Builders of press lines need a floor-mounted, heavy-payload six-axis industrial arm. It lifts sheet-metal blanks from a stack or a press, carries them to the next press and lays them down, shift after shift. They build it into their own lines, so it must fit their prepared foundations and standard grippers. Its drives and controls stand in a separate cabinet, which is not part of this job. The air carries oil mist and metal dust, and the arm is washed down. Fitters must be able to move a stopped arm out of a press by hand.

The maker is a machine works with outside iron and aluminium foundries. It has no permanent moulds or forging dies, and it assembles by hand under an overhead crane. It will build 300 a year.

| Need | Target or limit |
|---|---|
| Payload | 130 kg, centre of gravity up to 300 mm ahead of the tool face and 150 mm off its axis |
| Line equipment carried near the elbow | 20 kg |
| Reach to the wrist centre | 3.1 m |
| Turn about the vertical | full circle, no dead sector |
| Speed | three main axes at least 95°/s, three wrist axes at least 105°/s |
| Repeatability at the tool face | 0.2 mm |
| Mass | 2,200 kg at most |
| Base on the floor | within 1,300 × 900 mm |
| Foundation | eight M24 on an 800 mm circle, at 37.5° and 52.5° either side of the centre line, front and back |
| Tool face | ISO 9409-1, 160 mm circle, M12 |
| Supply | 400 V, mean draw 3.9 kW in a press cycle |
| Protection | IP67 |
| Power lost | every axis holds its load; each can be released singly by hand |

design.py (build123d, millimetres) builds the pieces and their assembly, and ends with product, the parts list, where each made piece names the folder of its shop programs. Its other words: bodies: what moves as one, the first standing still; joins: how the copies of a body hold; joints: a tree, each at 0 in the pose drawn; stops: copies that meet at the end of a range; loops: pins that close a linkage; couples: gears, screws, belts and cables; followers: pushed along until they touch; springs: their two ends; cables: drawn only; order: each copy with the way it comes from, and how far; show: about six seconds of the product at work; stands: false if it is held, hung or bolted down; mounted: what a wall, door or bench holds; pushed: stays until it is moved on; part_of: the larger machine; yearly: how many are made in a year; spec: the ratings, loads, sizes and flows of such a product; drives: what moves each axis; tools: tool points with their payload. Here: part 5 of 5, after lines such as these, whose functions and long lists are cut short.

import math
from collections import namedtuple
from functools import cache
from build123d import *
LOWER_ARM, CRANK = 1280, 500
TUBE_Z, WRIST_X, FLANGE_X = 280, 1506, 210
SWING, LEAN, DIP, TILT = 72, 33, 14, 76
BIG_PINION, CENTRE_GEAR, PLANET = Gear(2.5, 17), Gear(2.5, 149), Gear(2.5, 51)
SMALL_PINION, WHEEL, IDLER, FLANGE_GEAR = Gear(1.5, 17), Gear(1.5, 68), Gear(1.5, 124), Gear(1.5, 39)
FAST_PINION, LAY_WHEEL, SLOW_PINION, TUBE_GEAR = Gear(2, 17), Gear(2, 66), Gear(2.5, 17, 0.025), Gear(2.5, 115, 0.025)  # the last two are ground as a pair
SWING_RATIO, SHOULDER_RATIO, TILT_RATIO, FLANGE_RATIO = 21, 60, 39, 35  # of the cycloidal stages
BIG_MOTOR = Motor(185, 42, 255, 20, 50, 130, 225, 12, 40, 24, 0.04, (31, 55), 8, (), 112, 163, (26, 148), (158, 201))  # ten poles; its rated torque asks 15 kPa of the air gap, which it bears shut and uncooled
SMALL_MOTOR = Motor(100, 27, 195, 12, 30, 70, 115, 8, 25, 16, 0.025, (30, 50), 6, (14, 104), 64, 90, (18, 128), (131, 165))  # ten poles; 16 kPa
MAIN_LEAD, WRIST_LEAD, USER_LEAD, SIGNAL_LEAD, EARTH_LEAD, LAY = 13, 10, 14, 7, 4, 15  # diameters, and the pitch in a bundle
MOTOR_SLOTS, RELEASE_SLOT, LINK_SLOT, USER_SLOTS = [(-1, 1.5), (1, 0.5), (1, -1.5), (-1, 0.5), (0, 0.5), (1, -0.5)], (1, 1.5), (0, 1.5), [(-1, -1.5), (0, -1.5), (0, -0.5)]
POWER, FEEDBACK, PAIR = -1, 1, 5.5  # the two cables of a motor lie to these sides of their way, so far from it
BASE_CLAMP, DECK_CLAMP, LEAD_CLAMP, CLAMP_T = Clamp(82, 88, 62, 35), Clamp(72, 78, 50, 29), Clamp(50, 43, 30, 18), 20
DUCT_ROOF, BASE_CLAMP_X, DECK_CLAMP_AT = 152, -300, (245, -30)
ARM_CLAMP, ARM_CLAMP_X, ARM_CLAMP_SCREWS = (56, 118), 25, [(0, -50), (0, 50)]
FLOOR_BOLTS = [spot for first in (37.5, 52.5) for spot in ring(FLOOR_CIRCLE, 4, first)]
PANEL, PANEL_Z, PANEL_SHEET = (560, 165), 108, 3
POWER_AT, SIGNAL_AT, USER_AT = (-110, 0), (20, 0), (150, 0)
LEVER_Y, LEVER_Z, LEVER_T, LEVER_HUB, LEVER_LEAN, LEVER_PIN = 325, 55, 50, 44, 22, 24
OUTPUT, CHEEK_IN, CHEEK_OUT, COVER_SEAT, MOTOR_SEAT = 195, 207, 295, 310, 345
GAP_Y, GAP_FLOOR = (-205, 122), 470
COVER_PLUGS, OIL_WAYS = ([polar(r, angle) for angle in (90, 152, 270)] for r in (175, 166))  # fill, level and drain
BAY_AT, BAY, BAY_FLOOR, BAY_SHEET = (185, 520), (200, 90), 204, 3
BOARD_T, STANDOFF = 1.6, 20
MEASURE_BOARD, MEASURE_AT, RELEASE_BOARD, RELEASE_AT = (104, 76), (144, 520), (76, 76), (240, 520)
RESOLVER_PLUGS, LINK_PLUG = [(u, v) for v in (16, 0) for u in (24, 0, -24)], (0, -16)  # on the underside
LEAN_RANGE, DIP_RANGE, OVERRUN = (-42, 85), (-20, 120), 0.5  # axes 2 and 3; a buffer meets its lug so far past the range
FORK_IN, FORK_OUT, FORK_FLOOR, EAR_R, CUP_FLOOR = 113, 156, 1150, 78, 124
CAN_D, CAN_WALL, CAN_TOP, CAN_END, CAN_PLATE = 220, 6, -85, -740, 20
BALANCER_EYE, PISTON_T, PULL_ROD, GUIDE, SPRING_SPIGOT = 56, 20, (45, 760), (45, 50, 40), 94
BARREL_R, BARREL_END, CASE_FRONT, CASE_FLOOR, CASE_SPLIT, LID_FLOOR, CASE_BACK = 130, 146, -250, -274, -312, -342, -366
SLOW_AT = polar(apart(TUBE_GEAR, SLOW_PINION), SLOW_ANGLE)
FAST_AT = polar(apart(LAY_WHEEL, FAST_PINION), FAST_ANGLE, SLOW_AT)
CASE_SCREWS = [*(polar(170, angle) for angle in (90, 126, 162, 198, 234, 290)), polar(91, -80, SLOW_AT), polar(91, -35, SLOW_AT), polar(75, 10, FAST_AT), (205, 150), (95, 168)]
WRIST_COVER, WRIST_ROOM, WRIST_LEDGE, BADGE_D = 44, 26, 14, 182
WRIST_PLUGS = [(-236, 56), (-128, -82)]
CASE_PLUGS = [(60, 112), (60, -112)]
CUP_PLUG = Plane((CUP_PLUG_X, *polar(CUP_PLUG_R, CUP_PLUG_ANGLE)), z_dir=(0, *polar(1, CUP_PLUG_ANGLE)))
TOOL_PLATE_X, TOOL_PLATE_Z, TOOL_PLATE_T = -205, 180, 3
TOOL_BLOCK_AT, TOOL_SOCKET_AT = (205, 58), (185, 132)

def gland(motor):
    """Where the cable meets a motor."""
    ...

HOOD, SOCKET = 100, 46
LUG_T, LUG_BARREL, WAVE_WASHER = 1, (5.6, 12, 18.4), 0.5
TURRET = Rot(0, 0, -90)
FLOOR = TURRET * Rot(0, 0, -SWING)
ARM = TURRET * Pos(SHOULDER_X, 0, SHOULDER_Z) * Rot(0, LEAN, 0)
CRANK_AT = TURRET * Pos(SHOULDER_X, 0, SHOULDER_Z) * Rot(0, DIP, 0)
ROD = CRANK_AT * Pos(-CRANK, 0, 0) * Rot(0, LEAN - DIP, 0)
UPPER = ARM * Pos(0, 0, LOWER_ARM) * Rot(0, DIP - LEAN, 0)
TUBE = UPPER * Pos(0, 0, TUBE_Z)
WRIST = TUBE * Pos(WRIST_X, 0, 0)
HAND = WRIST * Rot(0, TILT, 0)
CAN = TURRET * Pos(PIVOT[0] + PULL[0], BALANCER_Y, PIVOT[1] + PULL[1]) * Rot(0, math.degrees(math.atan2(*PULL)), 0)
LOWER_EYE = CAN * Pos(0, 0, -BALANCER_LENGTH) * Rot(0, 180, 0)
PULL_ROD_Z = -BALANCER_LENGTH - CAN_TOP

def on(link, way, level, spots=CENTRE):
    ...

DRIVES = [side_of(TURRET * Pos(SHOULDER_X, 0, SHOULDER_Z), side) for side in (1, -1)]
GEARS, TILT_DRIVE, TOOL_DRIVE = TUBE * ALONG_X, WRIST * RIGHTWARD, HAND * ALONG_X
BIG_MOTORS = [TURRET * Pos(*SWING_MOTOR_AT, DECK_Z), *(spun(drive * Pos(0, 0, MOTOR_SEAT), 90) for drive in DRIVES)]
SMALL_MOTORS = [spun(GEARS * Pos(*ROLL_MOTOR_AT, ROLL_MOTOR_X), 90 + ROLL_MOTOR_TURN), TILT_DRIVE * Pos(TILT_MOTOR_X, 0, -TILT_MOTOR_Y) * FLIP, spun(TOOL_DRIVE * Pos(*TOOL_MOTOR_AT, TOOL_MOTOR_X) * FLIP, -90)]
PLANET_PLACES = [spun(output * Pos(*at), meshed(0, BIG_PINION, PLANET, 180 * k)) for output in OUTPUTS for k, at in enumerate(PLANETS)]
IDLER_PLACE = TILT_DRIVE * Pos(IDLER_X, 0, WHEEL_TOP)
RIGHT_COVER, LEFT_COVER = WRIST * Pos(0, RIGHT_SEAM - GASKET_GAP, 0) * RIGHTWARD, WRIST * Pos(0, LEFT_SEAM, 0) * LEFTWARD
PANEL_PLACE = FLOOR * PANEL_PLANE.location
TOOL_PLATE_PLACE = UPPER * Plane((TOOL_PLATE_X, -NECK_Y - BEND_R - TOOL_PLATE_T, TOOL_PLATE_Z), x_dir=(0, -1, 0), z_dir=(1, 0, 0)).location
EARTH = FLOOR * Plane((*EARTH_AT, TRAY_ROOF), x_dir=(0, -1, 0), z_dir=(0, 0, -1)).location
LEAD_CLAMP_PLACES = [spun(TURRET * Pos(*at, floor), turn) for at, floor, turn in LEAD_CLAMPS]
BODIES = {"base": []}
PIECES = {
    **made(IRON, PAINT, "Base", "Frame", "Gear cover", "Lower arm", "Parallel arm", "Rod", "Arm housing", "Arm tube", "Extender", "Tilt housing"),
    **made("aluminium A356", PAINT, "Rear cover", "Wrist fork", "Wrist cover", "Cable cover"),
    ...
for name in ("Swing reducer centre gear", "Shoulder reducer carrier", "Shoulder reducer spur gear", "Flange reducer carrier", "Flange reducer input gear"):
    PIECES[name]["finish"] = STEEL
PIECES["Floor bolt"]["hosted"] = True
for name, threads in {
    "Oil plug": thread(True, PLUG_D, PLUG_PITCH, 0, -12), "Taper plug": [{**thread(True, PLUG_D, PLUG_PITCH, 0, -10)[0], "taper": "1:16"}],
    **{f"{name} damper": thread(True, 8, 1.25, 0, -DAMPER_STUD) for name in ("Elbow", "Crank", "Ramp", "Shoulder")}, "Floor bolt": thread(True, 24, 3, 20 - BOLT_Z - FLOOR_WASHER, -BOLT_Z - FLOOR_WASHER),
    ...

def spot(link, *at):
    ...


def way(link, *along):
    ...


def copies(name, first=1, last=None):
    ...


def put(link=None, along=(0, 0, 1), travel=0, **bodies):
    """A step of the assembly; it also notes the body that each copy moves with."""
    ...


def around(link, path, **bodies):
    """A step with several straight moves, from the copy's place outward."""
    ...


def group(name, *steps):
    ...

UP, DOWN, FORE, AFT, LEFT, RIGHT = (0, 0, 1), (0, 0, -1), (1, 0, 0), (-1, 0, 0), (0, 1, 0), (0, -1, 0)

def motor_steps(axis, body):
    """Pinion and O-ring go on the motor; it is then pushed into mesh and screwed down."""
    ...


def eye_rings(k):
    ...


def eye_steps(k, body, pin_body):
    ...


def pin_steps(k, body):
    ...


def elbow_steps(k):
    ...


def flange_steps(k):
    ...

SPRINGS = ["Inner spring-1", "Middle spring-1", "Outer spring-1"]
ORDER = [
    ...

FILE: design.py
    group("upper arm", put(upper_arm="Arm housing-1"), put(TUBE, AFT, 60, upper_arm=copies("Lay bearing outer ring", 1, 2)),
          put(TUBE, FORE, 80, upper_arm="Front bearing outer ring-1", tube="Front bearing inner ring-1"), put(TUBE, FORE, 50, upper_arm="Front seal-1"),
          put(TUBE, FORE, 560, tube="Arm tube-1"), put(TUBE, RIGHT, 60, tube="Window plug-1"), put(TUBE, AFT, 340, upper_arm="Rear bearing outer ring-1", tube="Rear bearing inner ring-1"), put(TUBE, LEFT, 20, tube="Tube key-1"), put(TUBE, AFT, 320, tube="Tube gear-1"), put(TUBE, AFT, 80, tube="Tube nut-1"),
          put(TUBE, AFT, 130, built="@lay shafts"),
          put(TUBE, AFT, 40, upper_arm=copies("Dowel", 1, 2)), put(TUBE, AFT, 290, upper_arm="Rear gasket-1"), put(TUBE, AFT, 290, built="@rear cover"), put(TUBE, AFT, 80, upper_arm=copies("Rear cover screw", 1, len(CASE_SCREWS))),
          put(TUBE, AFT, 50, upper_arm="Rear seal-1"), put(TUBE, AFT, 50, upper_arm=copies("Oil plug", 7, 8)), *motor_steps(4, "upper_arm")),
    put(ARM, UP, 260, built="@upper arm"), *elbow_steps(1), *elbow_steps(2),
    put(ARM, RIGHT, 60, lower_arm="Elbow ring-1"), put(ARM, RIGHT, 40, lower_arm="Ring seal-1"), put(ARM, LEFT, 60, lower_arm="Balancer pivot-1"), put(ARM, LEFT, 170, lower_arm=copies("Pivot screw", 1, 8)),
    group("rod", put(rod="Rod-1"), *eye_steps(1, "rod", "parallel_arm"), *eye_steps(2, "rod", "upper_arm")),
    put(CRANK_AT, AFT, 220, built="@rod"), *pin_steps(1, "parallel_arm"), *pin_steps(2, "upper_arm"),
    group("reducer 6", put(hand="Flange reducer case-1", flange="Flange reducer carrier-1", flange_gear="Flange reducer input gear-1"), put(HAND, AFT, 40, hand="Wrist reducer O-ring-2")),
    group("reducer 5", put(tube="Tilt reducer case-1", hand="Tilt reducer carrier-1", tilt_wheel="Tilt reducer input-1"), put(WRIST, LEFT, 40, tube="Wrist reducer O-ring-1"), put(WRIST, LEFT, 20, hand="Hub O-ring-1")),
    group("hand", put(hand="Tilt housing-1"), put(HAND, FORE, 80, built="@reducer 6"), put(HAND, FORE, 80, hand=copies("Flange reducer screw", 1, 16)),
          put(HAND, FORE, 60, flange="Tool flange-1"), put(HAND, FORE, 80, flange=copies("Tool flange screw", 1, 8)), put(HAND * CUP_PLUG.location, UP, 40, hand="Oil plug-11"), *motor_steps(6, "hand")),
    group("idler", put(idler="Idler-1"), put(WRIST, RIGHT, 40, idler="Idler bearing outer ring-1", tube="Idler bearing inner ring-1"), put(WRIST, RIGHT, 30, idler="Idler circlip-1"), put(WRIST, RIGHT, 70, tube="Idler pin-1")),
    group("trunnion", put(hand="Trunnion-1"), put(WRIST, RIGHT, 70, tube="Support bearing outer ring-1", hand="Support bearing inner ring-1")),
    group("wrist", put(tube="Wrist fork-1"), put(WRIST, FORE, 300, built="@hand"), put(WRIST, LEFT, 90, built="@trunnion"), put(WRIST, RIGHT, 100, built="@reducer 5"),
          put(WRIST, RIGHT, 70, tube=copies("Tilt reducer screw", 1, 12)), put(WRIST, RIGHT, 110, hand=copies("Hub screw", 1, 10)), put(WRIST, FORE, 20, tilt_wheel="Wheel key-2"), put(WRIST, RIGHT, 40, tilt_wheel="Wheel-2"),
          put(WRIST, RIGHT, 30, tilt_wheel="Wheel washer-1"), put(WRIST, RIGHT, 50, tilt_wheel="Wheel screw-1"), put(WRIST, RIGHT, 70, built="@idler"),
          *motor_steps(5, "tube"),
          put(WRIST, RIGHT, 60, tube="Wrist gasket-1"), put(WRIST, RIGHT, 60, tube="Wrist cover-1"), put(WRIST, RIGHT, 70, tube=copies("Wrist cover screw", 1, 11) + copies("Oil plug", 9, 10)),
          put(WRIST, LEFT, 60, tube="Cable cover-1"), put(WRIST, LEFT, 70, tube=copies("Wrist cover screw", 12, 20))),
    put(TUBE, FORE, 60, tube="Extender-1"), *flange_steps(0), put(TUBE, FORE, 60, built="@wrist"), *flange_steps(1),
    group("piston", put(pull_rod="Pull rod-1"), put(CAN, UP, 60, pull_rod="Piston-1"), put(CAN, UP, 30, pull_rod="Guide ring-1")),
    group("can lid", put(can="Can lid-1"), put(CAN, DOWN, 60, can="Guide bush-1")),
    group("can head", put(can="Can head-1"), put(CAN, UP, 30, can="Balancer eye-1"), put(CAN, DOWN, 80, can="Eye screw-1")),
    group("balancer", put(built="@can head"), put(CAN, DOWN, 80, can="Can-1"), put(CAN, DOWN, 640, built="@piston"), *(put(CAN, DOWN, 840, can=name) for name in SPRINGS),
          put(CAN, DOWN, 300, built="@can lid"), put(CAN, DOWN, 50, pull_rod="Balancer eye-2"), *eye_steps(3, "can", "lower_arm"), *eye_steps(4, "pull_rod", "frame")),
    put(ARM, LEFT, 200, built="@balancer"),
    put(ARM, LEFT, 40, lower_arm="Lock washer-1", frame="Lock washer-2"), put(ARM, LEFT, 60, lower_arm="Balancer pin screw-1", frame="Balancer pin screw-2"),
    put(TURRET, LEFT, 90, frame=["Measure grommet-1", "Release grommet-1"]), put(TURRET, LEFT, 80, frame=copies("Standoff", 1, 8)), put(TURRET, LEFT, 60, frame=["Measurement board-1", "Brake release board-1"]), put(TURRET, LEFT, 60, frame=copies("Board screw", 1, 8)),
    put(TURRET, LEFT, 30, frame="Board gasket-1"), group("board cover", put(frame="Board cover-1"), put(TURRET, LEFT, 30, frame=copies("Button boot", 1, 6))), put(TURRET, LEFT, 40, built="@board cover"), put(TURRET, LEFT, 40, frame=copies("Board cover screw", 1, 4)),
    group("tool plate", put(upper_arm="Tool plate-1"), put(UPPER, FORE, 60, upper_arm=["Tool connector-1", "Signal connector-2"]),
          put(UPPER, FORE, 120, upper_arm=copies("Connector screw", 11, 16)), put(UPPER, AFT, 30, upper_arm=copies("Connector nut", 11, 16))),
    put(UPPER, RIGHT, 60, built="@tool plate"), put(UPPER, RIGHT, 60, upper_arm="Cable bracket-1"), put(UPPER, RIGHT, 40, upper_arm=copies("Bracket screw", 1, 4)),
    group("panel", put(base="Connector panel-1"), put(PANEL_PLACE, UP, 40, base=copies("Base connector", 1, 2) + ["Signal connector-1"]),
          put(PANEL_PLACE, UP, 60, base=copies("Connector screw", 1, 10)), put(PANEL_PLACE, DOWN, 30, base=copies("Connector nut", 1, 10))),
    put(PANEL_PLACE, UP, 40, built="@panel"), put(PANEL_PLACE, UP, 40, base=copies("Panel screw", 1, 6)),
    put(FLOOR, UP, 30, base="Tray lid-1"), put(FLOOR, UP, 30, base=copies("Lid screw", 1, 6)),
    *(around(FLOOR, [(0, 0, lift), (0, 300 * side, lift)], base=[f"{name}-{k}" for k, (_, y) in enumerate(FLOOR_BOLTS, 1) if y * side > 0]) for name, lift in (("Floor washer", 40), ("Floor bolt", 130)) for side in (1, -1)),
]

PRESSED = [
    ("Cable sleeve-1", "Base-1"), ("Lever pin-1", "Base-1"), ("Sleeve seal-1", "Frame-1"), ("Link stud-1", "Frame-1"), ("Balancer pin-1", "Frame-1"),
    ("Outer shaft-1", "Parallel arm-1"), ("Inner shaft-1", "Parallel arm-1"), ("Outer bearing inner ring-1", "Outer shaft-1"), ("Inner bearing inner ring-1", "Inner shaft-1"),
    *((name, "Lower arm-1") for name in ("Outer bearing outer ring-1", "Inner bearing outer ring-1", "Large end cap-1", "Small end cap-1")),
    *((f"{name}-{k}", "Lower arm-1") for name in ("Elbow seal", "Elbow bearing cup") for k in (1, 2)), ("Elbow ring-1", "Lower arm-1"), ("Ring seal-1", "Elbow ring-1"),
    ("Measure grommet-1", "Frame-1"), ("Release grommet-1", "Frame-1"), ("Dowel-1", "Arm housing-1"), ("Dowel-2", "Arm housing-1"),
    *((name, eye) for k, eye in enumerate(("Rod-1", "Rod-1", "Balancer eye-1", "Balancer eye-2"), 1) for name in (f"Eye bearing outer ring-{k}", *eye_rings(k))),
    ("Elbow bearing cone-1", "Elbow shaft-1"), ("Elbow bearing cone-2", "Elbow shaft-2"), ("Rod pin-1", "Parallel arm-1"), ("Rod pin-2", "Arm housing-1"), ("Guide bush-1", "Can lid-1"), ("Window plug-1", "Arm tube-1"),
    *((name, "Arm housing-1") for name in ("Front bearing outer ring-1", "Rear bearing outer ring-1", "Front seal-1", "Lay bearing outer ring-1", "Lay bearing outer ring-2")),
    *((name, "Rear cover-1") for name in ("Rear seal-1", "Lay bearing outer ring-3", "Lay bearing outer ring-4")),
    *((name, "Arm tube-1") for name in ("Front bearing inner ring-1", "Rear bearing inner ring-1", "Tube gear-1")),
    *((name, "Slow shaft-1") for name in ("Lay wheel-1", "Lay bearing inner ring-1", "Lay bearing inner ring-3")),
    *((name, "Fast shaft-1") for name in ("Wheel-1", "Lay bearing inner ring-2", "Lay bearing inner ring-4")),
    *((f"{size} pinion-{k}", f"{name} motor rotor-{k}") for size, name in (("Big", "Main"), ("Small", "Wrist")) for k in (1, 2, 3)),  # shrunk in from liquid nitrogen, so that the motor takes no force
    ("Idler bearing outer ring-1", "Idler-1"), ("Idler bearing inner ring-1", "Idler pin-1"), ("Idler pin-1", "Wrist fork-1"),
    ("Support bearing outer ring-1", "Wrist fork-1"), ("Support bearing inner ring-1", "Trunnion-1"), ("Trunnion-1", "Tilt housing-1"),
]
LOCKED = [*((f"Elbow shaft-{k}", other) for k in (1, 2) for other in ("Arm housing-1", f"Elbow nut-{k}")), ("Tube nut-1", "Arm tube-1"), ("Piston-1", "Pull rod-1"), ("Balancer eye-2", "Pull rod-1"), ("Eye screw-1", "Balancer eye-1")]
JOINS = [*([a, b, "press"] for a, b in PRESSED), *([a, b, "glue"] for a, b in LOCKED),
         ["Circlip-1", "Inner shaft-1", "snap"], ["Idler circlip-1", "Idler-1", "snap"], ["Guide ring-1", "Piston-1", "snap"], ["Wrist reducer O-ring-1", "Tilt reducer case-1", "snap"], ["Can-1", "Can head-1", "weld"], ["Can-1", "Can lid-1", "weld"], *([boot, "Board cover-1", "snap"] for boot in copies("Button boot", 1, 6))]


def hinge(name, on_body, moves, link, along=UP, **more):
    return {"name": name, "type": "hinge", "on": on_body, "moves": moves, "at": spot(link, 0, 0, 0), "axis": way(link, *along), **more}


def travel(low, high, now):
    return [low - now, high - now]


LEVER_PIVOT = FLOOR * Pos(0, LEVER_Y, LEVER_Z)
JOINTS = [
    hinge("axis 1", "base", "frame", TURRET, range=travel(-180, 180, SWING)),
    # The controller ends the travel of axes 2 to 6, and buffers catch axes 2 and 3 just beyond it; the wrist's dampers are left off
    hinge("axis 2", "frame", "lower arm", ARM, LEFT, range=travel(*LEAN_RANGE, LEAN), after={"axis 3": 21 - DIP}),  # the arms stay within 20 to 160 degrees of each other
    hinge("axis 3", "frame", "parallel arm", CRANK_AT, LEFT, range=travel(*DIP_RANGE, DIP), after={"axis 2": 50 - LEAN}),
    hinge("elbow", "lower arm", "upper arm", UPPER, LEFT),  # the loops set the travel of elbow, rod and balancer
    hinge("rod pivot", "parallel arm", "rod", ROD, LEFT),
    hinge("axis 4", "upper arm", "tube", TUBE, FORE, range=[-300, 300]),
    hinge("axis 5", "tube", "hand", WRIST, LEFT, range=travel(-120, 120, TILT)),
    hinge("axis 6", "hand", "flange", HAND, FORE, range=[-360, 360]),
    hinge("balancer pivot", "lower arm", "can", CAN, LEFT),
    {"name": "balancer stroke", "type": "slide", "on": "can", "moves": "pull rod", "at": spot(CAN, 0, 0, CAN_END), "axis": way(CAN, *DOWN)},
    hinge("stop lever", "base", "stop lever", LEVER_PIVOT, LEFT, range=[0, 2 * LEVER_LEAN]),
    hinge("centre gear", "frame", "centre gear", TURRET),
    hinge("rotor 1", "frame", "rotor 1", BIG_MOTORS[0]), hinge("rotor 2", "frame", "rotor 2", BIG_MOTORS[1]), hinge("rotor 3", "frame", "rotor 3", BIG_MOTORS[2]),
    *(hinge(f"spur gear {k}", "lower arm" if k < 3 else "parallel arm", f"spur gear {k}", place) for k, place in enumerate(PLANET_PLACES, 1)),
    hinge("slow shaft", "upper arm", "slow shaft", GEARS * Pos(*SLOW_AT)), hinge("fast shaft", "upper arm", "fast shaft", GEARS * Pos(*FAST_AT)), hinge("rotor 4", "upper arm", "rotor 4", SMALL_MOTORS[0]),
    hinge("tilt wheel", "tube", "tilt wheel", WRIST, LEFT), hinge("idler", "tube", "idler", IDLER_PLACE, DOWN), hinge("rotor 5", "tube", "rotor 5", SMALL_MOTORS[1]),
    hinge("flange gear", "hand", "flange gear", TOOL_DRIVE), hinge("rotor 6", "hand", "rotor 6", SMALL_MOTORS[2], DOWN),
]


def stage(follows, drive, ratio, *between):
    return {"follows": follows, "drive": drive, "ratio": ratio, "between": list(between), "unit": True}


def spur(follows, drive, follower, driver, *between, carried=0.0):
    return {"follows": follows, "drive": drive, "ratio": -driver.teeth / follower.teeth - carried, "between": list(between)}


COUPLES = [
    stage("centre gear", "axis 1", SWING_RATIO, "Swing reducer centre gear-1", "Swing reducer carrier-1"),
    spur("rotor 1", "centre gear", BIG_PINION, CENTRE_GEAR, "Big pinion-1", "Swing reducer centre gear-1"),
    *(stage(f"spur gear {k}", f"axis {(k + 3) // 2}", SHOULDER_RATIO * (-1 if k < 3 else 1), f"Shoulder reducer spur gear-{k}", f"Shoulder reducer carrier-{(k + 1) // 2}") for k in (1, 2, 3, 4)),
    *(spur(f"rotor {k}", f"spur gear {2 * k - 3}", BIG_PINION, PLANET, f"Big pinion-{k}", f"Shoulder reducer spur gear-{2 * k - 3}", carried=1 / SHOULDER_RATIO) for k in (2, 3)),
    spur("slow shaft", "axis 4", SLOW_PINION, TUBE_GEAR, "Slow shaft-1", "Tube gear-1"), spur("fast shaft", "slow shaft", FAST_PINION, LAY_WHEEL, "Fast shaft-1", "Lay wheel-1"),
    spur("rotor 4", "fast shaft", SMALL_PINION, WHEEL, "Small pinion-1", "Wheel-1"),
    stage("tilt wheel", "axis 5", -TILT_RATIO, "Tilt reducer input-1", "Tilt reducer carrier-1"), spur("idler", "tilt wheel", IDLER, WHEEL, "Idler-1", "Wheel-2"), spur("rotor 5", "idler", SMALL_PINION, IDLER, "Small pinion-2", "Idler-1"),
    stage("flange gear", "axis 6", -FLANGE_RATIO, "Flange reducer input gear-1", "Flange reducer carrier-1"), spur("rotor 6", "flange gear", SMALL_PINION, FLANGE_GEAR, "Small pinion-3", "Flange reducer input gear-1"),
]
# Rated and peak N m at the joint, and degrees a second. A rating is the motor's torque times the ratio (184, 181, 181, 105, 156, 80)
# and the gearing's efficiency (0.87 on the main axes, 0.95 on axis 4, 0.8 in the wrist), or the reducer's own where that is less.
DRIVE_RATINGS = [(4900, 12250, 110), (5190, 13400, 130), (5190, 13400, 130), (1040, 2590, 150), (1100, 2700, 120), (600, 1500, 240)]


def corner_on(body, link):
    return lambda x, y, z, radius=55: (body, (link * Pos(x, y, z)).position, radius)


def cable(d, finish, *corners):
    """A cable along straight runs, with an arc at each corner."""
    spots = [at for _, at, _ in corners]
    runs = [b - a for a, b in zip(spots, spots[1:])]
    room = [run.length * (0.95 if k in (0, len(runs) - 1) else 0.48) for k, run in enumerate(runs)]
    through = [(corners[0][0], spots[0], runs[0])]
    for k, (body, at, radius) in enumerate(corners[1:-1]):
        come, go = runs[k].normalized(), runs[k + 1].normalized()
        half = math.radians(come.get_angle(go)) / 2
        reach = min(max(radius * math.tan(half), 5), room[k], room[k + 1])
        middle = [(body, at + (go - come).normalized() * (reach * math.tan(half / 2)), come + go)] if half > 0.4 else []
        through += [(body, at - come * reach, come), *middle, (body, at + go * reach, go)]
    through.append((corners[-1][0], spots[-1], runs[-1]))
    return {"d": d, "finish": finish, "through": [[body, [round(v, 1) for v in at], [round(v, 3) for v in along.normalized()]] for body, at, along in through]}


panel, base, frame, lower, upper, fork, hand = (corner_on(*pair) for pair in (("base", PANEL_PLACE), ("base", FLOOR), ("frame", TURRET), ("lower arm", ARM), ("upper arm", UPPER), ("tube", WRIST), ("hand", HAND)))
DARK, PALE, GREEN_YELLOW = "black rubber", "#d9d3cd plastic", "#8fb01e plastic"  # jackets
DUCT_Z, DECK_RUN_Z = DUCT_ROOF - BASE_CLAMP.middle, GAP_FLOOR + DECK_CLAMP.middle  # the bundle's middle in the base and on the frame


def from_base(at, row, column):
    """From a connector, along the duct and up the sleeve of axis 1, where the bundle twists."""
    x, y = LAY * row, LAY * column
    u, v = (at[0], at[1] - 5 * column) if at == SIGNAL_AT else (at[0] - y, at[1] - 0.8 * x)
    return [panel(u, v, PANEL_SHEET), panel(u, v, -70), base(-480, y, DUCT_Z - x), base(x, y, DUCT_Z - x), frame(x, y, 530 - x)]


def from_board(k):
    """From the k-th resolver plug of the measurement board."""
    x, z = MEASURE_AT[0] - RESOLVER_PLUGS[k - 1][0], MEASURE_AT[1] + RESOLVER_PLUGS[k - 1][1]
    return [frame(x, BAY_FLOOR + STANDOFF, z), frame(x, 60 + 0.8 * (x - MEASURE_AT[0]), z, 30)]


def up_the_arm(row, column):
    """A slack loop under and in front of axis 2, then inside the lower arm and through the elbow to the neck's window."""
    v, u = LAY * row, LAY * column
    return [*(frame(DECK_CLAMP_AT[0] + dx, DECK_CLAMP_AT[1] + u, DECK_RUN_Z - v) for dx in (-65, 45)), frame(438 + v, 2 * u - 45, DECK_RUN_Z - v, 70),
            lower(135 + v, 2 * u - 45, 50, 150), lower(100 + v, u - 25, 300, 200), lower(50 + v, u, 920, 300), *(lower(ARM_CLAMP_X + v, u, FORK_FLOOR + dz) for dz in (-50, 50)),
            upper(v - 5, u, 100 - v, 50)]


def left_loop(row, side):
    out = LAY * (row + 0.5 * side)
    return [upper(190 + out, 25 + out / 2, 92 - out / 2, 70), upper(205 + out, 300 + out, 50 + 6 * side, 120), upper(40, 372 + out, 112 + 6 * side, 90)]


def into_tube(row, side):
    """Round the gear case and down the bore of axis 4, where the cables twist."""
    y, z = 12 * side, TUBE_Z + 14 * row - 7
    return [upper(-170, 215 + y, 92 + 12 * row, 200), upper(-455 - 14 * row, 130 + y, 80 + 12 * row, 70), upper(-465 - 14 * row, y, z, 60), fork(-440, y, z - TUBE_Z, 100)]


def to_motor(axis, side, run=60):
    place, motor = (BIG_MOTORS[axis - 1], BIG_MOTOR) if axis < 4 else (SMALL_MOTORS[axis - 4], SMALL_MOTOR)
    at, (x, y, z) = corner_on(("frame", "frame", "frame", "upper arm", "tube", "hand")[axis - 1], place), gland(motor)
    return [at(x - run, y + 5 * side, z, 130 if axis in (2, 3) else 45), at(x, y + 5 * side, z)]


def through_clamp(axis, side, *runs):
    """Corners on the line of a main motor's clamp, so far from it."""
    at = corner_on("frame", LEAD_CLAMP_PLACES[axis - 1])
    return [at(PAIR * side, run, LEAD_CLAMP.middle, 45) for run in runs]

def motor_way(axis, side):
    """A motor's cable from the frame's deck on."""
    s = 5 * side
    return [[*([frame(50, 65, 505)] if side == FEEDBACK else []), *through_clamp(1, side, -38, 45), frame(-300, 135 + s, 505 + s), *to_motor(1, side, 85)],
            [frame(240, 32 - s, 500), *through_clamp(2, side, -62 - s, 60), frame(372 + s, 262, 520), frame(340 + s, 400, 440, 130), *to_motor(2, side, 205)],
            [frame(165, s - 92, 490), *through_clamp(3, side, 68 + s, -40), frame(300 + s, -345, 528, 100), frame(300 + s, -490, 452, 130), *to_motor(3, side, 190)],
            [*up_the_arm(-1, (side + 1) / 2), *left_loop(-1, side), *to_motor(4, side, 190)],
            [*up_the_arm(0, (side + 1) / 2), *left_loop(0, side), *into_tube(0, side), *to_motor(5, side, 55)],
            [*up_the_arm(1, (side + 1) / 2), *left_loop(1, side), *into_tube(1, side), fork(-335, 88, s), fork(-270, 88, s), fork(-205, 154, s), fork(-4, 154, s, 34),
             hand(-4, 40, s - 16, 34), hand(-62, 12 + s, -62, 34), *to_motor(6, side, 50)]][axis - 1]


def to_tool_plate(row, at, level, sag):
    end = corner_on("upper arm", TOOL_PLATE_PLACE)
    return [*up_the_arm(row, -1), upper(178 - sag / 3, -2, 88 - LAY * row), upper(172, -100, 30 - sag, 70), upper(160, -290, 28 - sag, 130), end(*at, level + 75, 120), end(*at, level)]


# Supply: the controller's cabinet is left out; all rails arrive at the base connectors.
#   400 V three-phase from six servo drives, 21 A (56 A peak, 2.5 mm2) for each of motors 1 to 3 and 5.5 A (14 A peak, 1 mm2) for 4 to 6: one cable a motor,
#     with three phases, earth, the brake pair and the PTC pair, from Base connector-1 to the motor's gland. Fuses and overload trips are the drives'.
#   Protective earth: Base connector-1 to the earth screw, whose thread is masked from paint; each motor earths the link that it is bolted to.
#   24 V, 6 A for the brakes, from the controller's brake contactor: Base connector-1 to the brake release board and its fuse. The board's six outputs
#     run back in the same cable, and meet the motors' brake pairs in the connector. This feed opens all six brakes, through a diode for each.
#     A second 24 V core in that cable, which the contactor doesn't switch, feeds only the board's six buttons; they free one brake each by hand.
#     With power lost, the 24 V battery from the box feeds the second core alone: its plug takes the place of the cabinet's on Base connector-1.
#   24 V, 0.3 A and the serial link: Signal connector-1 to the measurement board, which excites and reads the six resolvers through one screened cable each;
#     its lithium cell, behind a diode and a resistor, keeps the revolution counts.
#   Tool power (250 V, 10 A) and tool signals (50 V, 1 A): Base connector-2 to the tool connector and Signal connector-2 on the upper arm.
#   The two-channel stop circuit in the cabinet opens the drives' contactors and the brake contactor; the brakes then close by their springs,
#     and nothing starts again until the circuit is reset there.
CABLES = [
    *(cable(MAIN_LEAD if k < 4 else WRIST_LEAD, PALE, *from_base(POWER_AT, *slot), *motor_way(k, POWER)) for k, slot in enumerate(MOTOR_SLOTS, 1)),
    *(cable(SIGNAL_LEAD, DARK if k in (1, 6) else PALE, *from_board(k), *motor_way(k, FEEDBACK)) for k in range(1, 7)),
    cable(WRIST_LEAD, DARK, *from_base(POWER_AT, *RELEASE_SLOT), frame(RELEASE_AT[0], 30, RELEASE_AT[1]), frame(RELEASE_AT[0], BAY_FLOOR + STANDOFF, RELEASE_AT[1])),
    cable(WRIST_LEAD, DARK, *from_base(SIGNAL_AT, *LINK_SLOT), frame(MEASURE_AT[0] - LINK_PLUG[0], 30, MEASURE_AT[1] + LINK_PLUG[1]), frame(MEASURE_AT[0] - LINK_PLUG[0], BAY_FLOOR + STANDOFF, MEASURE_AT[1] + LINK_PLUG[1])),
    *(cable(USER_LEAD, DARK, *from_base(USER_AT, *USER_SLOTS[row + 1]), *to_tool_plate(row, (TOOL_BLOCK_AT[0], TOOL_BLOCK_AT[1] + 7 + 14 * row), TOOL_PLATE_T + HOOD, 14 * row + 4)) for row in (-1, 0)),
    cable(USER_LEAD, PALE, *from_base(USER_AT, *USER_SLOTS[2]), *to_tool_plate(1, TOOL_SOCKET_AT, TOOL_PLATE_T + SOCKET, 30)),
    cable(EARTH_LEAD, GREEN_YELLOW, *(panel(POWER_AT[0] - 33, 14, level) for level in (PANEL_SHEET, -70)), *(corner_on("base", EARTH)(x, 0, LUG_BARREL[0] / 2, 20) for x in (70, LUG_BARREL[2]))),
]

# Under the filling and the draining plugs of axes 2 to 5; the oil of axes 1 and 6 runs through their reducers, whose insides are not drawn
OIL_BATHS = [*([drive * Pos(*at, COVER_SEAT + 4) for at in COVER_PLUGS[::2]] for drive in DRIVES), on(TUBE, "-x", LID_FLOOR, CASE_PLUGS), [RIGHT_COVER * Pos(*at, WRIST_ROOM - 2) for at in WRIST_PLUGS]]

product = {
    "name": "Six-axis press-tending robot, 130 kg, 3.1 m",
    "yearly": 300,
    "pieces": PIECES,
    "bodies": BODIES,
    "joins": JOINS,
    "joints": JOINTS,
    "loops": [{"between": ["rod", "upper arm"], "at": spot(UPPER, -CRANK, 0, 0), "axis": way(UPPER, *LEFT)}, {"between": ["pull rod", "frame"], "at": spot(LOWER_EYE, 0, 0, 0), "axis": way(TURRET, *LEFT)}],
    "couples": COUPLES,
    "followers": [{"joint": "stop lever", "between": ["Stop lever-1", "Frame-1"], "pushed": True}],
    "stops": [{"joint": "stop lever", "at": angle, "between": ["Stop lever-1", "Base-1"]} for angle in (0, 2 * LEVER_LEAN)],
    "springs": [{"copy": name, "from": ["can", spot(CAN, 0, 0, CAN_END + CAN_PLATE)], "to": ["pull rod", spot(CAN, 0, 0, PULL_ROD_Z + PULL_ROD[1])]} for name in SPRINGS],
    "drives": [{"joint": f"axis {k + 1}", "by": [f"{'Wrist' if k > 2 else 'Main'} motor {part}-{k % 3 + 1}" for part in ("stator", "rotor")], "rated": rated, "peak": peak, "speed": speed, "brake": True}
               for k, (rated, peak, speed) in enumerate(DRIVE_RATINGS)],
    "tools": [{"on": "Tool flange-1", "at": spot(HAND, FLANGE_X, 0, 0), "payload_kg": 130}],
    "cables": CABLES,
    "order": ORDER,
    "show": [
        {"move": {"axis 2": 22, "axis 3": 21, "axis 5": -21}, "seconds": 1.2},
        {"move": {"axis 2": -15, "axis 3": -10, "axis 5": 10}, "seconds": 1.2},
        {"move": {"axis 1": -130, "axis 6": 130}, "seconds": 1.6},
        {"move": {"axis 2": 27, "axis 3": 6, "axis 4": 90, "axis 5": -130}, "seconds": 1.3},
        {"move": {"axis 1": 0, "axis 2": 0, "axis 3": 0, "axis 4": 0, "axis 5": 0, "axis 6": 0}, "seconds": 1.7},
    ],
    "stands": False,
    "mounted": ["Base-1"],
    "part_of": "press line",
    "spec": {"grams": 1910000, "volts": 400, "watts": 3900, "ip": 67, "mates": [["Tool flange-1", "PCD 160"]],
             "flows": [{"of": "gear oil", "bar": 0.2, "in": spot(fill, 0, 0, 0), "out": spot(drain, 0, 0, 0), "bore": 6} for fill, drain in OIL_BATHS]},
}
